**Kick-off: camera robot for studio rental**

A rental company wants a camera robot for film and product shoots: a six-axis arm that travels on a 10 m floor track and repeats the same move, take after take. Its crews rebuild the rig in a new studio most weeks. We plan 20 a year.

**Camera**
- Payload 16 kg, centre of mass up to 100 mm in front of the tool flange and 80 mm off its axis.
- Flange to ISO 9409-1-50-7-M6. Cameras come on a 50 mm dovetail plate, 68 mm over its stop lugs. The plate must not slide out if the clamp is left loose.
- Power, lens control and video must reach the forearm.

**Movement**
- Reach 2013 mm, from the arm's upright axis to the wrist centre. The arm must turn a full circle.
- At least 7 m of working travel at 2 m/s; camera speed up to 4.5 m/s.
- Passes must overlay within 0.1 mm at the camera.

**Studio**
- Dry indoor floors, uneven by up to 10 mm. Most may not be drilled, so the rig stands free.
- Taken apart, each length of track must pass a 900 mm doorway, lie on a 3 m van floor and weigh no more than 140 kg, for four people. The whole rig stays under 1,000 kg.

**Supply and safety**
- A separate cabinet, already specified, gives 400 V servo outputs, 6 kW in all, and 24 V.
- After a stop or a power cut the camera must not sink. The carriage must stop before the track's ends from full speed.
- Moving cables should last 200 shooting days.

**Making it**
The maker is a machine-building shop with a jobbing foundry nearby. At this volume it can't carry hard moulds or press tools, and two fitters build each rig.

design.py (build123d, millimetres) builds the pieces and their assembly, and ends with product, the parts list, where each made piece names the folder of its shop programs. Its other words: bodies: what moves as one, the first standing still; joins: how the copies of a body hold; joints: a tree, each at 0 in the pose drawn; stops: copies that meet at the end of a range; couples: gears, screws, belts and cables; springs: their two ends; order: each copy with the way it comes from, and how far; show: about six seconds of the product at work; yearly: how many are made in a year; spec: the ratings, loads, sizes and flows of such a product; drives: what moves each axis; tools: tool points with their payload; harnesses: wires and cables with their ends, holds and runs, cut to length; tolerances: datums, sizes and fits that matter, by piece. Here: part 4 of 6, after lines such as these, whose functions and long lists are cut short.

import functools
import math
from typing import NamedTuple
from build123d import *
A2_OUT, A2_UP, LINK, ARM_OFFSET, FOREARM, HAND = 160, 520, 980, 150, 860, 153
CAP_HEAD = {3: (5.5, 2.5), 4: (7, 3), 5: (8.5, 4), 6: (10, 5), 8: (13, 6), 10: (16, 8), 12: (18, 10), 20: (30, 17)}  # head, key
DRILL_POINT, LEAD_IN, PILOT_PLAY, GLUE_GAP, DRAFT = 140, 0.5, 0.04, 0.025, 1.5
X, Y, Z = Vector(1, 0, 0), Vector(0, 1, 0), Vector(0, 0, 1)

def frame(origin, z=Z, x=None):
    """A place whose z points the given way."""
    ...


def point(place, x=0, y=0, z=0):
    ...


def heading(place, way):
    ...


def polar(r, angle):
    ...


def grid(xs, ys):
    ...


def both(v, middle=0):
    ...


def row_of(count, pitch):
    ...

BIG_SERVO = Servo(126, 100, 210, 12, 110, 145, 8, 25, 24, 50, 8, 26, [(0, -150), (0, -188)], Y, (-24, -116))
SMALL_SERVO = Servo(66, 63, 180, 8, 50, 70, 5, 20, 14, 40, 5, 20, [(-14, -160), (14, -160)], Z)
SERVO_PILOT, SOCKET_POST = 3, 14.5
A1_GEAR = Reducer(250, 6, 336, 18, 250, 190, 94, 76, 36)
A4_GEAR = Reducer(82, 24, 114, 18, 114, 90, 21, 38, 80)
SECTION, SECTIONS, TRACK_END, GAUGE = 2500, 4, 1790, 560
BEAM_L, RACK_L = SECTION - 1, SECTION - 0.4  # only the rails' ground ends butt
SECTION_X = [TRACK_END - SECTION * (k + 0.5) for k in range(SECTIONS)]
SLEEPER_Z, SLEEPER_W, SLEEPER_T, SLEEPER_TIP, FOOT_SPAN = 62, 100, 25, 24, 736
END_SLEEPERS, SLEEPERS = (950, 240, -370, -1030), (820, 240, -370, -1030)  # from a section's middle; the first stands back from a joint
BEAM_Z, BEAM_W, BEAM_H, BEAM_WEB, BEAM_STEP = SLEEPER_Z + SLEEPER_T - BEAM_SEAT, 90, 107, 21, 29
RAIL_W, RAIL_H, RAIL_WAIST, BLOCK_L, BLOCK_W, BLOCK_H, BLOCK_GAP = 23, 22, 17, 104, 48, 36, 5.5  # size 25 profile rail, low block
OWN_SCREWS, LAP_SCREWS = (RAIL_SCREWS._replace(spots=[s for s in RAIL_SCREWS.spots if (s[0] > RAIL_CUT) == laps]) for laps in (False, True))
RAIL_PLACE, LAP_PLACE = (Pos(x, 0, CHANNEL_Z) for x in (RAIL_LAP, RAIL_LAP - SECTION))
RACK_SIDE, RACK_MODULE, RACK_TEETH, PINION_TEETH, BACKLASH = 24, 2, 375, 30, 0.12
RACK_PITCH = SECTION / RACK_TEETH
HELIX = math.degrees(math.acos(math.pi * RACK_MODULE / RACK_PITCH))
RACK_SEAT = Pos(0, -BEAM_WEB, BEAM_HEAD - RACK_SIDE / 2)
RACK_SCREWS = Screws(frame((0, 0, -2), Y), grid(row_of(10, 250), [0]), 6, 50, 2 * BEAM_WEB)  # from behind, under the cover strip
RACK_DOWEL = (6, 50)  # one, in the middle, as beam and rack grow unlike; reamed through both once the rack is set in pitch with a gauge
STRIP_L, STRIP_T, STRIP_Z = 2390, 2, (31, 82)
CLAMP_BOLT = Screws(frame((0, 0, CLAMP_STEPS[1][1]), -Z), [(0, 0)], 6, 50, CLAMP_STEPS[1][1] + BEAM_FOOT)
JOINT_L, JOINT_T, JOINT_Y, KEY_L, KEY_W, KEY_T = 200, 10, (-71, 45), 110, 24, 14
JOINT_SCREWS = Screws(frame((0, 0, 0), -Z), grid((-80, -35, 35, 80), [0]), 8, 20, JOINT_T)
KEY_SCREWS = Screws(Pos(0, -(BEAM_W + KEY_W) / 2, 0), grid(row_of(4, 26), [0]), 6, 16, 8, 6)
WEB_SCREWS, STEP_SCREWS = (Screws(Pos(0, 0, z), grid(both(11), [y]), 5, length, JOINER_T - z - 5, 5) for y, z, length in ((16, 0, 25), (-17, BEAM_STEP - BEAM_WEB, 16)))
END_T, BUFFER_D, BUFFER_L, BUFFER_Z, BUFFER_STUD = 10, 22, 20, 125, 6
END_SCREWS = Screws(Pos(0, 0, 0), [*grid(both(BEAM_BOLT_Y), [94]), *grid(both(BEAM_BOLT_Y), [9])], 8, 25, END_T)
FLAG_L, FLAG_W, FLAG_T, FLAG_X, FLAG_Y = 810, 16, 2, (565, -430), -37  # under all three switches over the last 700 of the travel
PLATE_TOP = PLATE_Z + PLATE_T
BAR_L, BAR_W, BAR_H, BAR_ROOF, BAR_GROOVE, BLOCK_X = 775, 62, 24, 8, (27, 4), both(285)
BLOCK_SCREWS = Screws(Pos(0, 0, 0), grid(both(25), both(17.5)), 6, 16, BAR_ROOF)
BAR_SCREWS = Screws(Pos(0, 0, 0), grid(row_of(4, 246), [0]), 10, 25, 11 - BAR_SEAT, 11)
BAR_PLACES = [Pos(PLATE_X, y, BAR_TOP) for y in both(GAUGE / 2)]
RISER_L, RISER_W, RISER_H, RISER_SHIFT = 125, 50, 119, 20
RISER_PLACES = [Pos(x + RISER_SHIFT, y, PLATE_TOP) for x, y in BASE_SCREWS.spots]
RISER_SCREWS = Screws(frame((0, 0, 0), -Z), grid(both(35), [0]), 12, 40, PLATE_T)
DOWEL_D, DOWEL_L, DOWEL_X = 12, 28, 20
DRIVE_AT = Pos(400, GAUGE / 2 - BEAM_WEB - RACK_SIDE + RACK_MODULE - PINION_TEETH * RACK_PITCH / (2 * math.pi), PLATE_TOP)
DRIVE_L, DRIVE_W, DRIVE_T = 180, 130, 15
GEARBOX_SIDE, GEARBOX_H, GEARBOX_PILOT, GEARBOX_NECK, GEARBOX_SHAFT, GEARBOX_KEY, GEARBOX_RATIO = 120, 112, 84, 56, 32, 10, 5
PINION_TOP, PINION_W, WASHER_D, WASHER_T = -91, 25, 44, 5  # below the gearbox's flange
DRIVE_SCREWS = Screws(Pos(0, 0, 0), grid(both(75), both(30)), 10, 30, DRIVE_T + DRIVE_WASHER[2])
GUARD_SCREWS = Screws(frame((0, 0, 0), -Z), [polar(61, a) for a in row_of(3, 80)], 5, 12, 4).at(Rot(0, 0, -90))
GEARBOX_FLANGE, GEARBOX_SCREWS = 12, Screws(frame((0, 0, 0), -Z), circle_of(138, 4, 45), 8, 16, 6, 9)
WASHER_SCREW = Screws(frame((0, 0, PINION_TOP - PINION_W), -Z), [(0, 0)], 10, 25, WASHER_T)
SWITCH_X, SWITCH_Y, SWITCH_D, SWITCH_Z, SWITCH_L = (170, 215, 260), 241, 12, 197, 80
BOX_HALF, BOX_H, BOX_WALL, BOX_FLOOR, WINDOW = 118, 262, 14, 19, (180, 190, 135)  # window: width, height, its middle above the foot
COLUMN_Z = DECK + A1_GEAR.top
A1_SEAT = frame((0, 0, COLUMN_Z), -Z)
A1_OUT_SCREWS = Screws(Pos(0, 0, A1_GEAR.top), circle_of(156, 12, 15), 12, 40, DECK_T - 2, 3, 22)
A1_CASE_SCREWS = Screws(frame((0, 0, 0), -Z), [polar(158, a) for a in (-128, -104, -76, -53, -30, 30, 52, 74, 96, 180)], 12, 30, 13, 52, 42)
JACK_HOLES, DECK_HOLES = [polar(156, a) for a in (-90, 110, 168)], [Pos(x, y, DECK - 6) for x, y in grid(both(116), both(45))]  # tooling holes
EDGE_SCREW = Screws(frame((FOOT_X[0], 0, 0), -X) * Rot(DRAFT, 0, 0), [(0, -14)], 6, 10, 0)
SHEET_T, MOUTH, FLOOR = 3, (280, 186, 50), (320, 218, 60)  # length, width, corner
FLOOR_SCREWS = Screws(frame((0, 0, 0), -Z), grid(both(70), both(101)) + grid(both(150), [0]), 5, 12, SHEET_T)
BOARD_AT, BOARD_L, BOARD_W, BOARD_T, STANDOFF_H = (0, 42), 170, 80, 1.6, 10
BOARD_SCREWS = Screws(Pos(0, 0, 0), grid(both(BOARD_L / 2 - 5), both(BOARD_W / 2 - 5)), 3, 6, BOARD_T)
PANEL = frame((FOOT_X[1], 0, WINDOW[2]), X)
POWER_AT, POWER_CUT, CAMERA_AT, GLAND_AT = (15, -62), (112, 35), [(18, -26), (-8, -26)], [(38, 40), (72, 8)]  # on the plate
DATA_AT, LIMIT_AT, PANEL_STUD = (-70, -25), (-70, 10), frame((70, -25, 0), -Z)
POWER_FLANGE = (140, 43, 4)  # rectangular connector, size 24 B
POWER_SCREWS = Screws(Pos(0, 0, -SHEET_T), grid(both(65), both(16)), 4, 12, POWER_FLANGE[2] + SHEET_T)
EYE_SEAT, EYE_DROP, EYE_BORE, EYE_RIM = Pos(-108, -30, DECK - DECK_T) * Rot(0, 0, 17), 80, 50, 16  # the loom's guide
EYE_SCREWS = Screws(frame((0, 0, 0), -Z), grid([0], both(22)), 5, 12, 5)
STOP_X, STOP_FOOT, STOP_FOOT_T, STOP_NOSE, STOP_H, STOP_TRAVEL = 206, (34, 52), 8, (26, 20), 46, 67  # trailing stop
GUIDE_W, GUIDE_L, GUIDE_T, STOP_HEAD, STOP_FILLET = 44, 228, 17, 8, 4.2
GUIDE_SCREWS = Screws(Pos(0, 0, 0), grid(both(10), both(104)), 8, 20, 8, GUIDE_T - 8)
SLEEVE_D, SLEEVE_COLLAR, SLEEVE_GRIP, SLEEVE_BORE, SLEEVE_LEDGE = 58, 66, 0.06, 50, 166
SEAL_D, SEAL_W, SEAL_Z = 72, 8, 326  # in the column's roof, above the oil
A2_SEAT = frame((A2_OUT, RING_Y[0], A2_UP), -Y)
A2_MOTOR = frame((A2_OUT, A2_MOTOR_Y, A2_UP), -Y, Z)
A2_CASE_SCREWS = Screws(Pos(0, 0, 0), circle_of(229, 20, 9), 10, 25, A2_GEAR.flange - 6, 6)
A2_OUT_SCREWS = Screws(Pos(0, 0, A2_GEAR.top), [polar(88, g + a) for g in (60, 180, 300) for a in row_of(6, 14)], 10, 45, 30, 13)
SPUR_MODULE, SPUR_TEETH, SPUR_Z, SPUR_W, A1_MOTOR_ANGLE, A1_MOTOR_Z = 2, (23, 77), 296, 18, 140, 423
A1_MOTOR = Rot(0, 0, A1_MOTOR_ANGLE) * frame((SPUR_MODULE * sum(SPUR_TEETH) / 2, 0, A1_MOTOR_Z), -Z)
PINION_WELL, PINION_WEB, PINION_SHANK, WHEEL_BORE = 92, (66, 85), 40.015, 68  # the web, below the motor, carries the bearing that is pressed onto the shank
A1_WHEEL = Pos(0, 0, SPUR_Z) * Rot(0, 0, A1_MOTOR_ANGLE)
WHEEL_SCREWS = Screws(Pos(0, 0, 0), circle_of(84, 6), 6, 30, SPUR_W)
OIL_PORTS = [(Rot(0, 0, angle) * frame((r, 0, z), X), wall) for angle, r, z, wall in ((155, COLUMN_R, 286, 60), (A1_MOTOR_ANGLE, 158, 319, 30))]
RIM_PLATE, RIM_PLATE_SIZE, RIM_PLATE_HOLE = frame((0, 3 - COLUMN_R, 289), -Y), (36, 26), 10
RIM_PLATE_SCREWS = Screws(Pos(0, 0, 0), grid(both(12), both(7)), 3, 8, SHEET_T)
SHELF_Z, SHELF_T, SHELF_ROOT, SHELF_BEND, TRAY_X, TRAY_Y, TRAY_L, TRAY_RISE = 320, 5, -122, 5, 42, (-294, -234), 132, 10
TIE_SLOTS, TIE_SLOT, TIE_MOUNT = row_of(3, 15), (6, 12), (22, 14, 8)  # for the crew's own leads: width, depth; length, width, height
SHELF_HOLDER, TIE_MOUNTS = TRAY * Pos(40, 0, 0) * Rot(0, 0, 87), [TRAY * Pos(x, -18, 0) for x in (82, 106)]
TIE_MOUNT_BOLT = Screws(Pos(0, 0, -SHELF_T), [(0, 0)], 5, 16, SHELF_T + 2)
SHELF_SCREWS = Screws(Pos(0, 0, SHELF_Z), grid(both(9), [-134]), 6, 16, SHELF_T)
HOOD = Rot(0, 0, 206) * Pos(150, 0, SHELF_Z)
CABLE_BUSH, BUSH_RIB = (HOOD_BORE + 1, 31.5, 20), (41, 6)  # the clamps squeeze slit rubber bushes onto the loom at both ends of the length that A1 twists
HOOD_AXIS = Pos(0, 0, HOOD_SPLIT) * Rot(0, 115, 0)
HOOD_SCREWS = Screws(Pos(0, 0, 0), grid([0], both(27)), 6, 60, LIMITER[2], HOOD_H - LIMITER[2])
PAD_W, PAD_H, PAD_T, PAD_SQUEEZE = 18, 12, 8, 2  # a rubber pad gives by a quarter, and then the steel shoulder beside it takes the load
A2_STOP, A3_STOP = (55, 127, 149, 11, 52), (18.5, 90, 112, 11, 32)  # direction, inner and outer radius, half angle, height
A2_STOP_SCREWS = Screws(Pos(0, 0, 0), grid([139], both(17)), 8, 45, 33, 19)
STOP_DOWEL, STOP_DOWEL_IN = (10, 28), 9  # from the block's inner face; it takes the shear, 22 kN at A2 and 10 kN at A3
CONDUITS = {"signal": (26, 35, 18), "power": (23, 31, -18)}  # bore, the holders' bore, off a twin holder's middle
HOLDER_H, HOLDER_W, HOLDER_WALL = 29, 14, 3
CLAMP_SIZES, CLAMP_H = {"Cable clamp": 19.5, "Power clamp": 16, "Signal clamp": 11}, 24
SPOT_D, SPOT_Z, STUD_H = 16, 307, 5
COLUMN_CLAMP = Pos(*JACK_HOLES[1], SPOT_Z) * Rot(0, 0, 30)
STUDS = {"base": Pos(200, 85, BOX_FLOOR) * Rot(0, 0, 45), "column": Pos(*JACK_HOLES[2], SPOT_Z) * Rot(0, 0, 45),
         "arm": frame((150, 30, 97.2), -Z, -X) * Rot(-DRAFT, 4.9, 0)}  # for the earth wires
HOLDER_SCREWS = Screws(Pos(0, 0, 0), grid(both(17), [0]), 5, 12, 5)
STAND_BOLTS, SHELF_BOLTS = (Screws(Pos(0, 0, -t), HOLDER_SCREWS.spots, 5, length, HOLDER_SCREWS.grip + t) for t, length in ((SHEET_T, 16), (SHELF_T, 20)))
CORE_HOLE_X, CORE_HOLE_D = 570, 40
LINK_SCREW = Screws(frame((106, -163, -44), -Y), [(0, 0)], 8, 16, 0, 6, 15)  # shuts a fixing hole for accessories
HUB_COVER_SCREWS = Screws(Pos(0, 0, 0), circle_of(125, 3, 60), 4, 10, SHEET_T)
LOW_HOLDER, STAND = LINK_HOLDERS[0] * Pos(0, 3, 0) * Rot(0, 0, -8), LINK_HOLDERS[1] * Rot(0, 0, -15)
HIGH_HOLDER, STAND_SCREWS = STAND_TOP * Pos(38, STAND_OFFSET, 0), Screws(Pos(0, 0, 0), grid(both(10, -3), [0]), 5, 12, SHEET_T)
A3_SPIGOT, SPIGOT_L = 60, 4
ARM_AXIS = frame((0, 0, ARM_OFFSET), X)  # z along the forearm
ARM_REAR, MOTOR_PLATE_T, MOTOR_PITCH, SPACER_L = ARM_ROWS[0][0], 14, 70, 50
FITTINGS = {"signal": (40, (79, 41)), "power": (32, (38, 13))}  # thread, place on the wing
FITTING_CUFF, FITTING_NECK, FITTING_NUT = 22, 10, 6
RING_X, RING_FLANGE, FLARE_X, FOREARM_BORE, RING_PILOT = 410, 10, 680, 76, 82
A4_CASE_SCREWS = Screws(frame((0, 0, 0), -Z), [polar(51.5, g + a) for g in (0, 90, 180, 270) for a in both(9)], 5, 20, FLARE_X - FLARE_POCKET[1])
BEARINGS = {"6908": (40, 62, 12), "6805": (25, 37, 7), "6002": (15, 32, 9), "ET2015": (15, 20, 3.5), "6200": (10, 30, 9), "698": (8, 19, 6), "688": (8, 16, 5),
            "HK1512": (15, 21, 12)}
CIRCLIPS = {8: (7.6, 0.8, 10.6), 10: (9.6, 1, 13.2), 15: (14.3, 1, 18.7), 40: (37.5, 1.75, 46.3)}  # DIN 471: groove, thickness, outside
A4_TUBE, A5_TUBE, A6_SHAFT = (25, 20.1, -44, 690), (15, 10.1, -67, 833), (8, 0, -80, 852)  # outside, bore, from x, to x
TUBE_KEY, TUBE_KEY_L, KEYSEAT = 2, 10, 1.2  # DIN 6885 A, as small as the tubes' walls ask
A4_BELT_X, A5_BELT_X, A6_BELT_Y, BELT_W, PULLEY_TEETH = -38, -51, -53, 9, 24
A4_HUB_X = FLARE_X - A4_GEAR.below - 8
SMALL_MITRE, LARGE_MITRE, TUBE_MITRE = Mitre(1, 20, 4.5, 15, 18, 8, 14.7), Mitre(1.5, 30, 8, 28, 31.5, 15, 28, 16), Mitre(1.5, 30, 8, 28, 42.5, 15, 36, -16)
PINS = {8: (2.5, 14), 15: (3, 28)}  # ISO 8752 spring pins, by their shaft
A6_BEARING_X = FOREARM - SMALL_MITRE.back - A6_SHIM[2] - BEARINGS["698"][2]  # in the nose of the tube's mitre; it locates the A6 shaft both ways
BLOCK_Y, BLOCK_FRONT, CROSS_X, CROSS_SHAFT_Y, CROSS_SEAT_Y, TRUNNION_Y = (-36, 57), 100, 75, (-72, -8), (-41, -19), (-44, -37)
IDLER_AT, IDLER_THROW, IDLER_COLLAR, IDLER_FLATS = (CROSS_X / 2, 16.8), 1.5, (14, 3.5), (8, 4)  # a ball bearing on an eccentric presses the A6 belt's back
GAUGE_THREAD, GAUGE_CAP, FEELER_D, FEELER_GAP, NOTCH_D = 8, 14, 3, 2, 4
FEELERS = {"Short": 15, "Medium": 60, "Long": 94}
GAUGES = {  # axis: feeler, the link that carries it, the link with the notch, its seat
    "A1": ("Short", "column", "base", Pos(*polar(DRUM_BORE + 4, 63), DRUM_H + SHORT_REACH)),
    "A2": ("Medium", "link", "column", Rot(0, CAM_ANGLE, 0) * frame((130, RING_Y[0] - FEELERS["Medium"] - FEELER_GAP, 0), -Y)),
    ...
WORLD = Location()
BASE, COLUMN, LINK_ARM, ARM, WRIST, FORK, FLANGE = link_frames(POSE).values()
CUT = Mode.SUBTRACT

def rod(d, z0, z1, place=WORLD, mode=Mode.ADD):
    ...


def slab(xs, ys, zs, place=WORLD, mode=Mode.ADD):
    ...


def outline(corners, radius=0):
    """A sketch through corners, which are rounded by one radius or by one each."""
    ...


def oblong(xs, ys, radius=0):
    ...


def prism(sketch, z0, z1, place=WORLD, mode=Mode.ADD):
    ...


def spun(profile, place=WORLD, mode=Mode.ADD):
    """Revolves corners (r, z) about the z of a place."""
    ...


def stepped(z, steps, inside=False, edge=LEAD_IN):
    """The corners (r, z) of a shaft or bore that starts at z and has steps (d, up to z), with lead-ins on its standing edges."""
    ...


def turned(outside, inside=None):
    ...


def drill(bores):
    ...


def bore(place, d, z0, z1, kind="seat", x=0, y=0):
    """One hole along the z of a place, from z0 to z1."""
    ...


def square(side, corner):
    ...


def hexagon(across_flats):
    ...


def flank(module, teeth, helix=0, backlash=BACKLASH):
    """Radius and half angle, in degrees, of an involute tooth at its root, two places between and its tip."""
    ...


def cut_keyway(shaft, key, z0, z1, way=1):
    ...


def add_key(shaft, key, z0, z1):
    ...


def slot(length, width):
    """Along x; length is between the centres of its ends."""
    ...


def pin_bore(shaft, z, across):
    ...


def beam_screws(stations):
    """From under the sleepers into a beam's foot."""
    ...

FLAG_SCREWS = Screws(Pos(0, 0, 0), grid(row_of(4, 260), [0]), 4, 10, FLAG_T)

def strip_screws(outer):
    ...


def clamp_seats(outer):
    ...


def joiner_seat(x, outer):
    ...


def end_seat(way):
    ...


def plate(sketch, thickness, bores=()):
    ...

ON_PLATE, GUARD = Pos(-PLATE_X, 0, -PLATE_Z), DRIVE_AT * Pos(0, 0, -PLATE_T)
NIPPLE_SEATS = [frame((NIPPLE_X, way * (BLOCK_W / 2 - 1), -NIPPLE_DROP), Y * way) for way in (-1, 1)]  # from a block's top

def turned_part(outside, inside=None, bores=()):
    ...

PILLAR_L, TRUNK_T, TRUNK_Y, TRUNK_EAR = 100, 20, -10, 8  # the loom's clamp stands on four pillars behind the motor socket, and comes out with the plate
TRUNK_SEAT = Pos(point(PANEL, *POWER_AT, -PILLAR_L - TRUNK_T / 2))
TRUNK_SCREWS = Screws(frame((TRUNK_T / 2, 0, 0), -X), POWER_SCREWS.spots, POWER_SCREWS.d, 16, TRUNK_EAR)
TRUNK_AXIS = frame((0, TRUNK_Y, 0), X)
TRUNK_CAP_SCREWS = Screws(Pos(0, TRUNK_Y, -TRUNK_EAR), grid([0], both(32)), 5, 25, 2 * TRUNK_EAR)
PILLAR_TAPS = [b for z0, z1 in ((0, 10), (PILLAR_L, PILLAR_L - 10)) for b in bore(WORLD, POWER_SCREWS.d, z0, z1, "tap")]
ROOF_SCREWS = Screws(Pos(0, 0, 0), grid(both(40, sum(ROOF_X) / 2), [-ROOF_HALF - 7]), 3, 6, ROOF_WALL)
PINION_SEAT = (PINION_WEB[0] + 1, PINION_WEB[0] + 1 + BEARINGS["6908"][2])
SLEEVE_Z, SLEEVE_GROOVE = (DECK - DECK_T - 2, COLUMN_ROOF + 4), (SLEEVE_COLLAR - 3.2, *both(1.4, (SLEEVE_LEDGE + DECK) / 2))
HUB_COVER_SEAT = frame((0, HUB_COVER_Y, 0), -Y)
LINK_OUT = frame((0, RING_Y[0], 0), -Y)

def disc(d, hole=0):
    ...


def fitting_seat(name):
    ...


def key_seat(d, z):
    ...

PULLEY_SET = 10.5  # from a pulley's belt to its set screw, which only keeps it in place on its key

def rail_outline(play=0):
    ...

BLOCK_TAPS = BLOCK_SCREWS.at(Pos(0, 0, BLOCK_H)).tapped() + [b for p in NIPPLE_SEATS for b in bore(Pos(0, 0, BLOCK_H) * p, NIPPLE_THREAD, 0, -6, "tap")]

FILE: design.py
def make_guide_block():
    with BuildPart() as part:
        slab(both(39), both(BLOCK_W / 2), (BLOCK_GAP, BLOCK_H))
        slab(both(BLOCK_L / 2), both(BLOCK_W / 2 - 1), (BLOCK_GAP, BLOCK_H - 1))
        prism(rail_outline(0.03), *both(BLOCK_L / 2), Plane.YZ.location, CUT)
        drill(BLOCK_TAPS)
    return part.part


def make_rack():
    slant, spread = math.tan(math.radians(HELIX)), math.tan(math.radians(20)) / math.cos(math.radians(HELIX))
    tip, root = RACK_PITCH / 4 - RACK_MODULE * spread - 0.03, RACK_PITCH / 4 + 1.25 * RACK_MODULE * spread - 0.03
    floor, first = 2.25 * RACK_MODULE - RACK_SIDE, -SECTION / 2 - slant * RACK_SIDE / 2
    teeth = [(first + k * RACK_PITCH + x, y) for k in range(-2, RACK_TEETH + 3) for x, y in ((-root, floor), (-tip, -RACK_SIDE), (tip, -RACK_SIDE), (root, floor))]
    with BuildPart() as part:
        section = Pos(0, 0, -RACK_SIDE / 2) * Face(Wire.make_polygon([*teeth, (teeth[-1][0], 0), (teeth[0][0], 0)]))
        extrude(section, RACK_SIDE * math.hypot(1, slant), dir=Vector(slant, 0, 1).normalized())
        slab(both(RACK_L / 2), both(50), both(50), mode=Mode.INTERSECT)
        drill(RACK_SCREWS.tapped() + bore(RACK_SCREWS.face, RACK_DOWEL[0] + 0.02, 0, -10))
    return part.part


def make_end_buffer():
    with BuildPart() as part:
        spun([(0, 0), (BUFFER_D / 2, 0), (BUFFER_D / 2, -BUFFER_L, 4), (0, -BUFFER_L)])
        rod(BUFFER_STUD, 0, END_T)
    return part.part


def make_switch():
    return turned_part(stepped(0, [(SWITCH_D, SWITCH_L)]))


def make_servo(s, taps=()):
    """Flange, fluted stator housing, brake and resolver cap, and two angled sockets."""
    flute = s.circle / 2 / math.sqrt(2) - CAP_HEAD[s.screw][0] / 2 - 1
    with BuildPart() as part:
        prism(square(s.side, s.side / 12), -s.length * 0.86, 0)
        prism(square(s.cap, s.side / 5), -s.length, -s.length * 0.86)
        for angle in range(0, 360, 90):
            prism(oblong((flute, s.side), (flute, s.side), s.screw), -s.length, -s.flange, Rot(0, 0, angle), CUT)
        for z in s.seams:
            prism(square(s.side + 2, 0) - square(s.side - 2, 0), *both(0.75, z), mode=CUT)
        rod(s.pilot - PILOT_PLAY, 0, SERVO_PILOT)
        for k, (y, z) in enumerate(s.sockets):
            if s.lean:
                slab((-SOCKET_POST - s.socket, -SOCKET_POST), both(s.socket / 2), both(s.socket / 2), s.elbow(k))
            else:
                slab((s.cap / 2 - 2, s.mouth(k).X + s.socket / 2), both(s.socket / 2, y), both(s.socket / 2, z))
                rod(s.socket - 3, -s.socket, 0, frame(s.mouth(k), s.out))
        if s.lean:  # a way through the pad for the flange screw below it
            rod(CAP_HEAD[s.screw][0] + 1.5, -s.length, -s.flange - 1, Pos(*polar(s.circle / 2, 45)), CUT)
        rod(0.58 * s.side + 1, -0.62 * s.length - 1, -0.14 * s.length + 1, mode=CUT)
        rod(s.shaft + 0.06, -0.9 * s.length, SERVO_PILOT, mode=CUT)
        drill([*s.screws().clear(), *taps])
    return part.part


def make_angled_socket(s):
    """A square flange toward -x, a ball elbow, and a threaded barrel toward +z."""
    with BuildPart() as part:
        Sphere(s.socket / 2)
        prism(square(s.socket - 2, 3), -SOCKET_POST, 3 - SOCKET_POST, Plane.YZ.location)
        rod(s.socket - 6, 1 - SOCKET_POST, 0, Plane.YZ.location)
        turned(stepped(0, [(s.socket - 5, 14), (s.socket - 1, 17), (s.socket - 3, s.socket)]))
    return part.part


def make_rotor(s):
    with BuildPart() as part:
        turned(stepped(0.05 - 0.9 * s.length, [(s.shaft, -0.62 * s.length), (0.58 * s.side, -0.14 * s.length), (s.shaft - 0.02, s.shaft_length)]))
        add_key(s.shaft, s.key, 10, s.shaft_length - 4)
    return part.part


def make_gear_case(g, bores):
    """The housing of a gear unit, with the outer race of its output bearing and the groove of its O-ring."""
    with BuildPart() as part:
        steps = [(g.pilot - PILOT_PLAY, 0)] * bool(g.below) + [(g.flange_d - PILOT_PLAY, g.flange)] + [(g.nose, g.top - 3)] * (g.top - 3 > g.flange)
        turned(stepped(-g.below, steps))
        rod(g.output + 0.06, 3, g.top, mode=CUT)
        rod(min(g.pilot - 14, g.output - 4), min(5 - g.below, 2), g.top, mode=CUT)
        rod(g.output + 2.06, 5.95, 10.05, mode=CUT)
        rod(g.input + 0.06, -g.below, g.top, mode=CUT)
        if g.below > 10:
            prism(disc(g.pilot + 1, g.pilot - 3.2), -5.4, -2.6, mode=CUT)
        drill(bores)
    return part.part


def make_gear_output(g, screws, hollow=False, spigot=0, recess=0):
    with BuildPart() as part:
        steps = [(min(g.pilot - 15, g.output - 5), 3.5), (g.output - PILOT_PLAY, 6), (g.output + 2, 10), (g.output - PILOT_PLAY, g.top)]
        turned(stepped(min(5.5 - g.below, 2.5), steps + [(spigot - PILOT_PLAY, g.top + SPIGOT_L)] * bool(spigot)))
        rod(g.input + 0.06, -g.below, g.top if hollow else g.top - 9.95, mode=CUT)
        if recess:
            rod(recess, g.top - 4, g.top, mode=CUT)
        drill(screws.tapped())
    return part.part


def make_input_gear(g, s, motor_z):
    """The input gear of a cycloidal unit, bored and keyed for its motor."""
    with BuildPart() as part:
        rod(g.input, motor_z + SERVO_PILOT + 2, g.top - 10)
        drill(bore(WORLD, s.shaft, motor_z + SERVO_PILOT + 2, motor_z + s.shaft_length))
        cut_keyway(s.shaft, s.key, motor_z, motor_z + s.shaft_length)
    return part.part


CENTRE_GEAR_BORES = WHEEL_SCREWS.at(A1_SEAT.inverse() * A1_WHEEL).tapped(12)
A1_CASE_TAPS, A4_CASE_TAPS = A1_CASE_SCREWS.tapped(A1_GEAR.flange), A4_CASE_SCREWS.tapped()


def make_centre_gear():
    seat = COLUMN_Z - SPUR_Z
    return turned_part(stepped(seat - 6, [(WHEEL_BORE - PILOT_PLAY, seat), (96, seat + 12), (A1_GEAR.input, A1_GEAR.top - 10)]),
                       stepped(seat - 6, [(SLEEVE_D + 4, A1_GEAR.top - 10)], True), CENTRE_GEAR_BORES)


A4_INPUT_BORES = bore(frame((0, 0, A4_HUB_X - FLARE_X), X), 4, A4_GEAR.input / 2, A4_TUBE[0] / 2 - 1, "nut")


def make_hollow_wave_generator():
    ends = A4_HUB_X - FLARE_X - 6, A4_TUBE[3] - FLARE_X
    with BuildPart() as part:
        turned(stepped(ends[0], [(A4_GEAR.input, ends[1])]), stepped(ends[0], [(A4_TUBE[0], ends[1])], True))
        cut_keyway(A4_TUBE[0], TUBE_KEY, *ends, -1)
        drill(A4_INPUT_BORES)
    return part.part


def make_input_shaft(g, apex, start, gear):
    """It is drilled together with its mitre gear, once the mesh is set."""
    return turned_part(stepped(start - apex, [(g.input, g.top - 10)], edge=0.3), None, pin_bore(g.input, gear.fixing - apex, g.input))


GEARBOX_TOP = frame((0, 0, GEARBOX_H), -Z)
GEARBOX_BORES = GEARBOX_SCREWS.tapped(GEARBOX_FLANGE) + BIG_SERVO.screws().at(GEARBOX_TOP).tapped(16)


def make_gearbox():
    with BuildPart() as part:
        prism(square(GEARBOX_SIDE, 10), 0, GEARBOX_FLANGE)
        turned(stepped(-GEARBOX_NECK, [(GEARBOX_PILOT - PILOT_PLAY, 1), (116, GEARBOX_H - 1)]))
        prism(square(BIG_SERVO.side, 10), GEARBOX_H - 16, GEARBOX_H)
        rod(40.06, -GEARBOX_NECK, GEARBOX_H, mode=CUT)
        rod(70.06, -30.05, 40.05, mode=CUT)
        drill(GEARBOX_BORES + bore(GEARBOX_TOP, BIG_SERVO.pilot, 0, SERVO_PILOT + 1))
    return part.part


WASHER_THREAD = bore(WORLD, WASHER_SCREW.d, PINION_TOP - PINION_W + 1, PINION_TOP, "tap")


def make_gearbox_output():
    with BuildPart() as part:
        turned(stepped(PINION_TOP - PINION_W + 1, [(GEARBOX_SHAFT - 0.02, PINION_TOP), (40, -30), (70, 40)]))
        add_key(GEARBOX_SHAFT, GEARBOX_KEY, PINION_TOP - PINION_W + 3, PINION_TOP - 2)
        drill(WASHER_THREAD)
    return part.part


def make_gearbox_input():
    with BuildPart() as part:
        rod(40, SERVO_PILOT + 2, GEARBOX_H - 40.5)
        drill(bore(WORLD, BIG_SERVO.shaft, SERVO_PILOT + 2, BIG_SERVO.shaft_length))
        cut_keyway(BIG_SERVO.shaft, BIG_SERVO.key, 0, BIG_SERVO.shaft_length)
    return part.part


def set_bore(z, d, hub, hole):
    return bore(frame((0, 0, z), X), d, hub / 2, hole / 2 - 1, "nut")


def mitre_blank(g):
    """Apex at the origin, hub toward +z, the middle of a tooth on +x."""
    cone, lean = g.module * g.teeth / math.sqrt(2), math.sqrt(0.5)
    toe = 1 - g.face / cone
    at = lambda r: (r * lean, (2 * cone - r) * lean)  # radius and height of a point of the back cone
    side = [(cone - 1.6 * g.module, flank(g.module, g.teeth / lean)[0][1]), *flank(g.module, g.teeth / lean)]
    tooth = [Vector(*polar(at(r)[0], way * (a / lean - 6 / g.teeth)), at(r)[1]) for way in (-1, 1) for r, a in side[::-way]]
    heel = Plane((cone * lean, 0, cone * lean), z_dir=(1, 0, 1))
    tooth = [p * (cone / p.dot(heel.z_dir)) for p in tooth]
    shares = (0, 0.25, 0.5, 0.75, 1) if g.twist else (0, 1)
    sections = [Rot(0, 0, g.twist * (s - 0.5)) * Wire.make_polygon([p * (toe + 0.01 + s * (0.98 - toe)) for p in tooth]) for s in shares]
    root_r, root_z = at(cone - 1.2 * g.module)
    spun([(0, root_z * toe + 1.5), (root_r * toe - 1.2, root_z * toe + 1.5), (root_r * toe - 1.2, root_z * toe), (root_r * toe, root_z * toe), (root_r, root_z),
          (root_r - 0.8, root_z + 0.8), (g.hub / 2, root_z + 0.8), (g.hub / 2, g.back), (0, g.back)])
    one = Solid.make_loft(sections, not g.twist)
    with PolarLocations(0, g.teeth):
        add(one)


def make_mitre_gear(g):
    with BuildPart() as part:
        mitre_blank(g)
        rod(g.hole + 0.02, 0, g.back, mode=CUT)
        drill(pin_bore(g.hole, g.fixing, g.hub))
    return part.part


def make_tube_mitre_gear():
    with BuildPart() as part:
        mitre_blank(TUBE_MITRE)
        rod(TUBE_MITRE.hole - 0.02, 0, TUBE_MITRE.back, mode=CUT)
        rod(BEARINGS["698"][1], 0, FOREARM - A6_BEARING_X, mode=CUT)
        cut_keyway(TUBE_MITRE.hole, TUBE_KEY, 0, TUBE_MITRE.back, -1)
    return part.part


PULLEYS = {"A4 pulley": (5, A4_TUBE[0], TUBE_KEY, True), "A5 pulley": (5, A5_TUBE[0], TUBE_KEY, True), "Motor pulley": (5, SMALL_SERVO.shaft, SMALL_SERVO.key, False),
           "Cross shaft pulley": (3, A6_SHAFT[0], 0, True), "Plain cross shaft pulley": (3, A6_SHAFT[0], 0, False)}  # pitch, bore, key, flanges


def pulley_sizes(pitch):
    """Diameter over the teeth, hub diameter, and the distance of the set screw or pin from the belt."""
    return PULLEY_TEETH * pitch / math.pi - 0.24 * pitch, {5: 36, 3: 18}[pitch], PULLEY_SET + 4 * (pitch == 3)


def pulley_bores(pitch, hole, key):
    _, hub, set_z = pulley_sizes(pitch)
    return set_bore(set_z, 4, hub, hole) if key else pin_bore(hole, set_z, hub)


def make_pulley(pitch, hole, key, flanges):
    """The belt runs on z = 0; the hub points to +z. One pulley of each pair has no flanges, so that the slack belt slides on."""
    d, hub, set_z = pulley_sizes(pitch)
    with BuildPart() as part:
        with BuildSketch():
            Circle(d / 2)
            with PolarLocations(d / 2 - 0.12 * pitch, PULLEY_TEETH):
                Circle(0.3 * pitch, mode=CUT)
        extrude(amount=5, both=True)
        for z in (-6, 5):
            rod(d + 5 if flanges else d - pitch, z, z + 1)
        rod(hub, 6, set_z + 4.5)
        rod(hole + 0.02, -6, set_z + 4.5, mode=CUT)
        if key:
            cut_keyway(hole, key, -6, set_z + 4.5, -1 if key == TUBE_KEY else 1)
        drill(pulley_bores(pitch, hole, key))
    return part.part


def make_motor_belt():  # its teeth are left off
    d = pulley_sizes(5)[0]
    with BuildPart() as part:
        prism(slot(MOTOR_PITCH, d + 3.5) - slot(MOTOR_PITCH, d), *both(BELT_W / 2), Pos(MOTOR_PITCH / 2, 0, 0))
    return part.part


def wrist_belt_outline(r, idler_r):
    """Round both pulleys and under the idler."""
    angle = math.degrees(math.atan2(*IDLER_AT[::-1]) + math.acos((r + idler_r) / math.hypot(*IDLER_AT)))
    leaves, meets = Vector(polar(r, angle)), Vector(IDLER_AT) - polar(idler_r, angle)
    across = lambda p: (CROSS_X - p.X, p.Y)
    with BuildSketch() as sketch:
        with BuildLine():
            ThreePointArc((0, -r), (-r, 0), leaves)
            Line(leaves, meets)
            ThreePointArc(meets, (IDLER_AT[0], IDLER_AT[1] - idler_r), across(meets))
            Line(across(meets), across(leaves))
            ThreePointArc(across(leaves), (CROSS_X + r, 0), (CROSS_X, -r))
            Line((CROSS_X, -r), (0, -r))
        make_face()
    return sketch.sketch


def make_wrist_belt():  # its teeth are left off
    r, idler_r, back = pulley_sizes(3)[0] / 2, BEARINGS["6200"][1] / 2, 1.05
    with BuildPart() as part:
        prism(wrist_belt_outline(r + back, idler_r) - wrist_belt_outline(r, idler_r + back), *both(BELT_W / 2))
    return part.part


def make_conduit_holder():
    """Both conduits run along x."""
    with BuildPart() as part:
        prism(oblong(both(25), both(11), 4), 0, HOLDER_SCREWS.grip)
        sides = [(y + math.copysign(d / 2 + HOLDER_WALL, y), d / 2 + HOLDER_WALL) for _, d, y in CONDUITS.values()]
        band = [*((y, HOLDER_H + r, r - 1) for y, r in sides), *((y, 3, 8) for y, _ in sides[::-1])]
        prism(outline(band), *both(HOLDER_W / 2), Plane.YZ.location)
        for _, d, y in CONDUITS.values():
            rod(d, *both(HOLDER_W), frame((0, y, HOLDER_H), X), CUT)
        drill(HOLDER_SCREWS.clear())
    return part.part


def make_conduit_fitting(name):
    """Its cuff stands on z = 0 and grips the conduit's end; its thread passes through the bracket."""
    d, thread_d = CONDUITS[name][1], FITTINGS[name][0]
    with BuildPart() as part:
        turned(stepped(-FITTING_NECK, [(thread_d, 0), (thread_d + 7, 5), (d + 6, FITTING_CUFF)]),
               stepped(-FITTING_NECK, [(thread_d - 6, 1), (d, FITTING_CUFF)], True))
    return part.part


def make_fitting_nut(name):
    """A ring nut with two flats."""
    d = FITTINGS[name][0]
    return plate(disc(d + 8, d) & oblong(both(d / 2 + 3), both(d)), FITTING_NUT)


def make_tie_mount():
    """A saddle with a tunnel for a cable tie at each end."""
    length, width, height = TIE_MOUNT
    with BuildPart() as part:
        prism(oblong(both(length / 2), both(width / 2), 2), 0, height)
        rod(10.5, TIE_MOUNT_BOLT.grip - SHELF_T, height, mode=CUT)
        for x in both(length / 2 - 3.5):
            slab(both(1, x), both(width), (2, height - 2), mode=CUT)
        drill(TIE_MOUNT_BOLT.clear())
    return part.part


def make_cable_bush():
    with BuildPart() as part:
        prism(disc(*CABLE_BUSH[:2]), 0, CABLE_BUSH[2])
        prism(disc(BUSH_RIB[0], CABLE_BUSH[1]), *both(BUSH_RIB[1] / 2, CABLE_BUSH[2] / 2))
    return part.part


def make_power_socket():
    """Behind the insert stands its screen frame, with a tongue for the band clamp on each motor cable's braid."""
    with BuildPart() as part:
        prism(oblong(both(POWER_FLANGE[0] / 2), both(POWER_FLANGE[1] / 2), 4), 0, POWER_FLANGE[2])
        prism(oblong(both(60), both(21), 4), 0, 28)
        prism(oblong(both(POWER_CUT[0] / 2 - 1), both(POWER_CUT[1] / 2 - 1), 3), -10, 0)
        prism(oblong(both(56), both(17), 3), 14, 28, mode=CUT)
        for x in row_of(7, 14):
            for half, zs in ((3, (-19, -10)), (5, (-22, -19))):
                slab(both(half, x), (1 - POWER_CUT[1] / 2, 2.5 - POWER_CUT[1] / 2), zs)
        drill(POWER_SCREWS.clear())
    return part.part


def make_round_socket(d, coupler=False):
    with BuildPart() as part:
        rod(d, -14, 14)
        prism(hexagon(d + 5), 0, 4)
        for way in (1, -1)[:1 + coupler]:
            rod(d - 4, way * 5, way * 14, mode=CUT)
    return part.part


def make_standoff():
    with BuildPart() as part:
        prism(hexagon(5.5), 0, STANDOFF_H)
        rod(3, -5, 0)
        rod(3, 3, STANDOFF_H, mode=CUT)
    return part.part

def make_pillar():
    with BuildPart() as part:
        prism(hexagon(7), 0, PILLAR_L)
        drill(PILLAR_TAPS)
    return part.part


def make_cable_gland():
    with BuildPart() as part:
        spun([(0, -9), (10, -9), (10, 24, 4), (0, 24)])
        for z0, z1 in ((0, 4), (9, 18)):
            prism(hexagon(24), z0, z1)
        rod(10.2, -9, 24, mode=CUT)
    return part.part


def make_cable_clamp(d):
    """The cables run along x."""
    with BuildPart() as part:
        rod(8, -10, 0)
        prism(hexagon(11), 0, CLAMP_H - d / 2 - 0.25)
        prism(disc(d + 9, d), *both(7), frame((0, 0, CLAMP_H), X))
    return part.part


def make_earth_stud():  # stud and nut are drawn as one
    """A ring terminal lies between its collar and its nut."""
    with BuildPart() as part:
        rod(8, -10, 0)
        prism(hexagon(13), 0, STUD_H)
        rod(6, STUD_H, STUD_H + 9)
        prism(hexagon(10), STUD_H + 1, STUD_H + 6)
    return part.part


def make_gauge(feeler):  # cartridge, sprung feeler and cap are drawn as one, at rest
    with BuildPart() as part:
        spun([(0, -feeler), (FEELER_D / 2, FEELER_D - feeler), (FEELER_D / 2, 0), (0, 0)])
        rod(GAUGE_THREAD, -7, 0)
        prism(hexagon(GAUGE_CAP - 2), 0, 3)
        spun([(0, 3), (GAUGE_CAP / 2, 3), (GAUGE_CAP / 2, 10, 2), (0, 10)])
    return part.part


def make_core_plug():
    with BuildPart() as part:
        rod(CORE_HOLE_D + 0.09, 0, 7)
        rod(CORE_HOLE_D - 3, 1.5, 7, mode=CUT)
    return part.part


# ================================================================ places, in the order of assembly
FRAMES = {"track": WORLD, "carriage": WORLD, "track pinion": WORLD, "track rotor": WORLD, "trailing stop": WORLD,
          "column": COLUMN, "A1 wheel": COLUMN, "A1 rotor": COLUMN, "A2 rotor": COLUMN, "link": LINK_ARM,
          "arm": ARM, "A3 rotor": ARM, "A4 rotor": ARM, "A4 tube": ARM, "A5 rotor": ARM, "A5 tube": ARM, "A6 shaft": ARM,
          "wrist": WRIST, "A5 input": WRIST, "wrist cross shaft": WRIST, "fork": FORK, "fork cross shaft": FORK, "idler": FORK, "A6 input": FORK,
          "flange": FLANGE, "catch": FLANGE}
PLACES, BODIES = {}, {body: [] for body in FRAMES}


def put(piece, body, places, way=None, travel=60, **how):
    """Places copies in a body's frame, and gives their step: they come from the way, in the piece's own coordinates."""
    places = [FRAMES[body] * p for p in (places if isinstance(places, list) else [places])]
    copies = [f"{piece}-{len(PLACES.setdefault(piece, [])) + k + 1}" for k in range(len(places))]
    PLACES[piece] += places
    BODIES[body] += copies
    return {"put": copies, **({"from": heading(places[0], way), "travel": travel} if way is not None else {}), **how}


def screw(body, pattern, places=WORLD, kind="Cap screw"):
    heads = [p * h for p in (places if isinstance(places, list) else [places]) for h in pattern.heads()]
    return put(f"{kind} M{pattern.d}x{pattern.length}", body, heads, Z, pattern.length + 2)


def bolt(body, pattern, place):
    return [screw(body, pattern, place, "Button screw"), put(f"Lock nut M{pattern.d}", body, pattern.at(place).nuts(), Z, 10)]


def pocket_screws(body, pattern, out):
    """Screws that lie in pairs in side pockets: each pair goes in sideways, and then along its axis."""
    heads, along = pattern.heads(), heading(FRAMES[body] * pattern.face, Z * (pattern.length + 2))
    return [put(f"Cap screw M{pattern.d}x{pattern.length}", body, heads[2 * k:2 * k + 2], path=[along, way * 60]) for k, way in enumerate(out)]


def group(name, steps, way=None, travel=100, **how):
    return [{"group": name, "steps": steps}, {"put": [f"@{name}"], **({"from": way, "travel": travel} if way is not None else {}), **how}]


def unit(*steps):
    """The parts of a bought unit go in together."""
    return {**steps[0], "put": [copy for step in steps for copy in step["put"]]}


def set_screw(body, place, z, r, d=4, length=6):
    return put(f"Set screw M{d}x{length}", body, place * frame((r + length, 0, z), X), Z, 12)


def servo(size, fixed, turning, place, travel=70, turn=0):
    return unit(put(f"{size} servo", fixed, place, -Z, travel), put(f"{size} servo rotor", turning, place * Rot(0, 0, turn)))


def bearing(size, inner, outer, place, way, travel=30):
    return unit(put(f"Bearing {size} inner ring", inner, place, way, travel), put(f"Bearing {size} outer ring", outer, FRAMES[outer].inverse() * FRAMES[inner] * place))


def spring_pin(body, place, shaft, z):
    d, length = PINS[shaft]
    return put(f"Spring pin {d}x{length}", body, place * frame((-length / 2, 0, z), X), Z, 30)


def tube_key(body, place, d, z, **how):
    return put("Tube key", body, place * key_seat(d, z), None if how else Z, 10, **how)


def circlip(body, place, shaft, z, side, way, travel):
    """It lies against z, on the given side of it."""
    return put(f"Circlip {shaft}", body, place * Pos(0, 0, z - CIRCLIPS[shaft][1] * (side < 0)), way, travel)


def plug(body, places):
    return put("Taper plug", body, [p * Pos(0, 0, -0.5) for p in places], Z, 15)


def mitre(name, gear, body, place):
    return [put(name, body, place, -Z, 40), spring_pin(body, place, gear.hole, gear.fixing)]


def pulley(name, body, place, seat_r, way):
    return [put(name, body, place, way, 40), set_screw(body, place, PULLEY_SET, seat_r)]


def gauge(axis):
    feeler, body, _, seat = GAUGES[axis]
    return put(f"{feeler} zero gauge", body, seat, Z, FEELERS[feeler] + 20)


def beam_place(k, side):
    return Pos(SECTION_X[k], side * GAUGE / 2, BEAM_Z)


def track_section(k):
    stations, beams = SLEEPERS if k else END_SLEEPERS, [beam_place(k, side) for side in (1, -1)]
    feet, rails = [Pos(SECTION_X[k] + x, y, 0) for x, y in grid(stations, both(FOOT_SPAN / 2))], [p * RAIL_PLACE for p in beams]
    steps = [put("Sleeper", "track", [Pos(SECTION_X[k] + x, 0, SLEEPER_Z) for x in stations]),
             put("Foot lock nut", "track", [p * Pos(0, 0, SLEEPER_Z - 6) for p in feet], -Z), unit(put("Swivel foot", "track", feet, -Z), put("Foot sole", "track", feet)),
             put("Rack beam", "track", beams[0], Z), put("Plain beam", "track", beams[1], Z),
             put("Guide rail" if k else "First guide rail", "track", rails, Z), screw("track", OWN_SCREWS, rails),
             put("Rack", "track", beams[0] * RACK_SEAT, -Y), screw("track", RACK_SCREWS, beams[0] * RACK_SEAT),
             put("Rack dowel", "track", beams[0] * RACK_SEAT * RACK_SCREWS.face * Pos(0, 0, RACK_SCREWS.grip - RACK_DOWEL[1]), Z, 80)]
    for side, p in zip((1, -1), beams):
        clamps = [p * seat for seat in clamp_seats(side)]
        steps += [screw("track", beam_screws(stations), p),
                  put("Cover strip", "track", p * frame((0, side * (BEAM_STEP + STRIP_T / 2) + STRIP_T / 2, 0), -Y), Z * -side),
                  screw("track", strip_screws(side), p, "Button screw"), put("Strip clamp", "track", clamps, Y * side), screw("track", CLAMP_BOLT, clamps),
                  put("Nut M6", "track", [CLAMP_BOLT.at(seat).nuts()[0] for seat in clamps], path=[Z * 18, Y * side * 30])]
    if k == SECTIONS - 1:
        ends = [p * LAP_PLACE for p in beams]
        steps += [put("Short guide rail", "track", ends, Z), screw("track", LAP_SCREWS, ends)]
    steps = group(f"section {k + 1}", steps, Z if k else None, 250)
    if k:
        steps.append(screw("track", LAP_SCREWS, rails))
    for side, p in zip((1, -1), beams * bool(k)):
        joint, web = p * Pos(SECTION / 2, 0, 0), p * joiner_seat(SECTION / 2, side)
        steps += [put("Joint plate", "track", joint * Pos(0, 0, -JOINT_T), -Y, 130), put("Joint key", "track", joint, Z), screw("track", KEY_SCREWS, joint),
                  screw("track", JOINT_SCREWS, joint), put("Web joiner", "track", web, Z), screw("track", WEB_SCREWS, web), screw("track", STEP_SCREWS, web)]
    return steps


def track_end(k, way):
    ends, flag = [beam_place(k, side) * end_seat(way) for side in (1, -1)], beam_place(k, 1) * Pos(FLAG_X[way < 0], FLAG_Y, BEAM_H)
    return [put("End plate", "track", ends, Z), screw("track", END_SCREWS, ends), put("End buffer", "track", [p * Pos(0, BUFFER_Z, 0) for p in ends], -Z, 20),
            put("Switch flag", "track", flag, Z), screw("track", FLAG_SCREWS, flag, "Button screw")]


def stop_block(name, body, seat, stop, screws):
    place, middle = seat * Rot(0, 0, stop[0]), (stop[1] + stop[2]) / 2 / math.cos(math.radians(stop[3]))
    pads = [place * Rot(0, 0, way * stop[3]) * frame((middle - 1, 0, stop[4] - PAD_H / 2), Y * way, Z) for way in (1, -1)]
    dowel = put("Stop dowel", body, place * Pos(stop[1] + STOP_DOWEL_IN, 0, -STOP_DOWEL[1] / 2), Z, 30)
    return [dowel, put(name, body, place, Z), screw(body, screws, place), *(put("Buffer pad", body, p, Z, 10) for p in pads)]


def holder(body, place, bolts=None):
    """On sheet metal it takes bolts and nuts."""
    return [put("Twin conduit holder", body, place, Z, 30), *(bolt(body, bolts, place) if bolts else [screw(body, HOLDER_SCREWS, place, "Button screw")])]


def fitting(name):
    seat, piece = fitting_seat(name), f"{name.capitalize()} conduit fitting"
    return [put(piece, "arm", seat, Z, 20), put(f"{piece} nut", "arm", seat * Pos(0, 0, -SHEET_T - FITTING_NUT), -Z, 15)]


def cable_bush(body, middle, way=Y):  # it goes in round the loom, when that is laid
    return put("Cable bush", body, middle * Pos(0, 0, -CABLE_BUSH[2] / 2), way)


def cross_shaft(body, fixed, place):
    steps = [put("Cross shaft", body, place), bearing("688", body, fixed, place * Pos(0, 0, CROSS_SEAT_Y[0]), -Z, 40),
             bearing("688", body, fixed, place * Pos(0, 0, CROSS_SEAT_Y[1] - 5), Z), *mitre("Small mitre gear", SMALL_MITRE, body, place * Rot(180, 0, 0))]
    return group(body, steps, heading(FRAMES[fixed], Y), 140)


BLOCKS = [p * Pos(x, 0, -BAR_ROOF) for p in BAR_PLACES for x in BLOCK_X]
GEARBOX = DRIVE_AT * Pos(0, 0, DRIVE_T)
PINION_Z0 = point(GEARBOX).Z + PINION_TOP - PINION_W
RACK_PHASE = point(DRIVE_AT).X - TRACK_END - (PINION_Z0 - BEAM_Z - point(RACK_SEAT).Z) * math.tan(math.radians(HELIX))
PINION = GEARBOX * Rot(0, 0, 90 + (RACK_PHASE / RACK_PITCH + 0.5) % 1 * 360 / PINION_TEETH)  # a tooth stands in a gap of the rack
NIPPLES = [[p * seat for p in BLOCKS[2 * k:2 * k + 2]] for k, seat in enumerate(NIPPLE_SEATS)]
SWITCHES = [Pos(x, SWITCH_Y, 0) for x in SWITCH_X]
CARRIAGE_STEPS = [
    put("Guide block", "carriage", [p * Pos(0, 0, -BLOCK_H) for p in BLOCKS]),
    put("Bearing bar", "carriage", [p * Pos(0, 0, -BAR_H) for p in BAR_PLACES], Z), screw("carriage", BLOCK_SCREWS, BLOCKS),
    put("Carriage plate", "carriage", ON_PLATE.inverse(), Z), screw("carriage", BAR_SCREWS, BAR_PLACES),
    *(put("Grease nipple", "carriage", places, Z, 20) for places in NIPPLES),
    put("Pinion guard", "carriage", GUARD, -Z), screw("carriage", GUARD_SCREWS, GUARD, "Button screw"),
    put("Riser", "carriage", RISER_PLACES, Z), screw("carriage", RISER_SCREWS, RISER_PLACES),
    put("Base dowel", "carriage", [p * Pos(DOWEL_X, 0, RISER_H - 16) for p in RISER_PLACES[2:]], Z),
    put("Switch nut", "carriage", [p * Pos(0, 0, PLATE_TOP) for p in SWITCHES], Z), put("Track switch", "carriage", [p * Pos(0, 0, SWITCH_Z) for p in SWITCHES], Z)]
DRIVE_STEPS = [
    unit(put("Track gearbox", "carriage", GEARBOX), put("Track gearbox output", "track pinion", PINION), put("Track gearbox input", "track rotor", GEARBOX * GEARBOX_TOP)),
    put("Track pinion", "track pinion", PINION * Pos(0, 0, PINION_TOP - PINION_W), -Z), put("Pinion washer", "track pinion", PINION * WASHER_SCREW.face, Z),
    screw("track pinion", WASHER_SCREW, PINION), put("Drive plate", "carriage", DRIVE_AT, -Z, 150), screw("carriage", GEARBOX_SCREWS, GEARBOX),
    servo("Large", "carriage", "track rotor", GEARBOX * GEARBOX_TOP), screw("carriage", BIG_SERVO.screws(), GEARBOX * GEARBOX_TOP)]
DRIVE_STEPS = [{"group": "track drive", "steps": DRIVE_STEPS}, {"put": ["@track drive"], "path": [Y * -5, Z * 150]},
               put("Drive washer", "carriage", [GEARBOX * Pos(*spot) for spot in DRIVE_SCREWS.spots], Z, 20), screw("carriage", DRIVE_SCREWS, DRIVE_AT)]

BOARD, SOCKETS = BASE * Pos(*BOARD_AT, STANDOFF_H), BASE * PANEL * Pos(0, 0, SHEET_T)
CAMERA_SOCKETS, LIMIT_SOCKET = [SOCKETS * Pos(*at) for at in CAMERA_AT], SOCKETS * Pos(*LIMIT_AT)
TRAILING_STOP = BASE * Pos(STOP_X, 0, BOX_H - STOP_FOOT_T - 0.2)
BASE_STEPS = [
    put("Base", "carriage", BASE), put("Earth stud", "carriage", BASE * STUDS["base"], path=[Z * 40, Y * -20, X * 80]),
    plug("carriage", [BASE * p for p in DECK_HOLES]), put("Bonding screw", "carriage", EDGE_SCREW.at(BASE).heads(), Z, 15),
    *group("sleeve", [put("Cable sleeve", "carriage", BASE), put("Sleeve O-ring", "carriage", BASE * Pos(0, 0, sum(SLEEVE_GROOVE[1:]) / 2), -Z, 30)], Z, 130),
    unit(put("A1 reducer case", "column", A1_SEAT, -Z, 180), put("A1 reducer carrier", "carriage", BASE * A1_SEAT), put("A1 reducer centre gear", "A1 wheel", A1_SEAT)),
    screw("carriage", A1_OUT_SCREWS, BASE * A1_SEAT),
    put("A1 wheel", "A1 wheel", A1_WHEEL, Z), screw("A1 wheel", WHEEL_SCREWS, A1_WHEEL),
    put("Trailing stop", "trailing stop", TRAILING_STOP, Z),
    *(put("Buffer pad", "trailing stop", TRAILING_STOP * frame((0, way * STOP_NOSE[1] / 2, STOP_H - STOP_HEAD - STOP_FILLET - PAD_W / 2), Y * way), Z, 10) for way in (-1, 1)),
    put("Stop guide", "carriage", BASE * Pos(STOP_X, 0, BOX_H), Z), screw("carriage", GUIDE_SCREWS, BASE * Pos(STOP_X, 0, BOX_H)),
    put("Loom guide", "carriage", BASE * EYE_SEAT, path=[Z * -10, X * 30, Z * -170]), screw("carriage", EYE_SCREWS, BASE * EYE_SEAT, "Button screw"),
    *group("floor", [put("Base floor", "carriage", BASE * Pos(0, 0, -SHEET_T)),
                     put("Standoff", "carriage", [BOARD * Pos(x, y, -STANDOFF_H) for x, y in BOARD_SCREWS.spots], Z),
                     put("Resolver board", "carriage", BOARD, Z), screw("carriage", BOARD_SCREWS, BOARD),
                     put("Board cover", "carriage", BASE * Pos(*BOARD_AT), Z), screw("carriage", ROOF_SCREWS, BASE * Pos(*BOARD_AT))], -Z),
    screw("carriage", FLOOR_SCREWS, BASE, "Button screw")]
PANEL_STEPS = [
    put("Connector plate", "carriage", BASE * PANEL), put("Motor socket", "carriage", SOCKETS * Pos(*POWER_AT), Z),
    screw("carriage", POWER_SCREWS, SOCKETS * Pos(*POWER_AT)), put("Pillar", "carriage", POWER_SCREWS.at(SOCKETS * Pos(*POWER_AT)).nuts(), Z, 10),
    put("Cable gland", "carriage", [SOCKETS * Pos(*at) for at in GLAND_AT], Z),
    put("Data socket", "carriage", SOCKETS * Pos(*DATA_AT), Z), put("Panel nut", "carriage", [SOCKETS * Pos(*at, -SHEET_T - 4) for at in (DATA_AT, *GLAND_AT)], -Z),
    put("Camera socket", "carriage", CAMERA_SOCKETS, Z), put("Camera socket nut", "carriage", [p * Pos(0, 0, -SHEET_T - 4) for p in CAMERA_SOCKETS], -Z),
    put("Limit socket", "carriage", LIMIT_SOCKET, Z), put("Camera socket nut", "carriage", LIMIT_SOCKET * Pos(0, 0, -SHEET_T - 4), -Z),
    put("Earth stud", "carriage", BASE * PANEL * PANEL_STUD, Z), put("Serrated nut M8", "carriage", SOCKETS * Pos(point(PANEL_STUD)), Z),
    put("Trunk post", "carriage", BASE * TRUNK_SEAT, -X), screw("carriage", TRUNK_SCREWS, BASE * TRUNK_SEAT), cable_bush("carriage", BASE * TRUNK_SEAT * TRUNK_AXIS),
    put("Trunk cap", "carriage", BASE * TRUNK_SEAT, Z), *bolt("carriage", TRUNK_CAP_SCREWS, BASE * TRUNK_SEAT)]

COLUMN_STEPS = [
    *group("column", [put("Column", "column", WORLD), put("A1 shaft seal", "column", Pos(0, 0, SEAL_Z), -Z, 80)], Z, 200), screw("column", A1_CASE_SCREWS, A1_SEAT),
    put("Cable clamp", "column", COLUMN_CLAMP, Z, 15), put("Earth stud", "column", STUDS["column"], Z, 15),
    *(plug("column", [place]) for place, _ in OIL_PORTS), put("Rim plate", "column", RIM_PLATE, Z), screw("column", RIM_PLATE_SCREWS, RIM_PLATE),
    *group("A1 pinion", [put("A1 pinion", "A1 rotor", A1_MOTOR), circlip("A1 rotor", A1_MOTOR, 40, PINION_SEAT[1], 1, -Z, 90),
                         bearing("6908", "A1 rotor", "column", A1_MOTOR * Pos(0, 0, PINION_SEAT[0]), -Z, 90), circlip("A1 rotor", A1_MOTOR, 40, PINION_SEAT[0], -1, -Z, 90)], Z, 150),
    servo("Large", "column", "A1 rotor", A1_MOTOR), screw("column", BIG_SERVO.screws(), A1_MOTOR),
    *group("shelf", [put("Conduit shelf", "column", WORLD), *holder("column", SHELF_HOLDER, SHELF_BOLTS), put("Tie mount", "column", TIE_MOUNTS, Z, 20),
                     *(step for p in TIE_MOUNTS for step in bolt("column", TIE_MOUNT_BOLT, p))], Z, 60), screw("column", SHELF_SCREWS),
    put("Hood saddle", "column", HOOD, Z, 20), put("Hood sleeve", "column", [HOOD * Pos(*spot) for spot in HOOD_SCREWS.spots], Z),
    cable_bush("column", HOOD * HOOD_AXIS, -X), put("Cable hood", "column", HOOD, Z, 30), screw("column", HOOD_SCREWS, HOOD),
    *group("A2 reducer", [unit(put("A2 reducer case", "column", A2_SEAT), put("A2 reducer output", "link", LINK_OUT), put("A2 reducer input gear", "A2 rotor", A2_SEAT * Rot(0, 0, 90))),
                          put("A2 O-ring", "column", A2_SEAT * Pos(0, 0, -4), -Z)], heading(COLUMN, -Y)),
    screw("column", A2_CASE_SCREWS, A2_SEAT), servo("Large", "column", "A2 rotor", A2_MOTOR), screw("column", BIG_SERVO.screws(), A2_MOTOR),
    *stop_block("A2 stop block", "column", A2_SEAT, A2_STOP, A2_STOP_SCREWS)]

LINK_STEPS = [
    put("Link arm", "link", WORLD, -Y), screw("link", A2_OUT_SCREWS, LINK_OUT),
    put("Hub cover", "link", HUB_COVER_SEAT, Z), screw("link", HUB_COVER_SCREWS, HUB_COVER_SEAT, "Button screw"), screw("link", LINK_SCREW),
    put("Core plug", "link", frame((CORE_HOLE_X, -125, 0), -Y), -Z), *holder("link", LOW_HOLDER),
    *group("stand", [put("Holder stand", "link", STAND), *holder("link", STAND * HIGH_HOLDER, STAND_BOLTS)], heading(LINK_ARM, -Y), 60),
    screw("link", STAND_SCREWS, STAND, "Button screw")]

SHAFTS = ARM_AXIS * Rot(0, 0, 90)  # flats and set screws look up
BACKWARD = Rot(180, 0, 0)
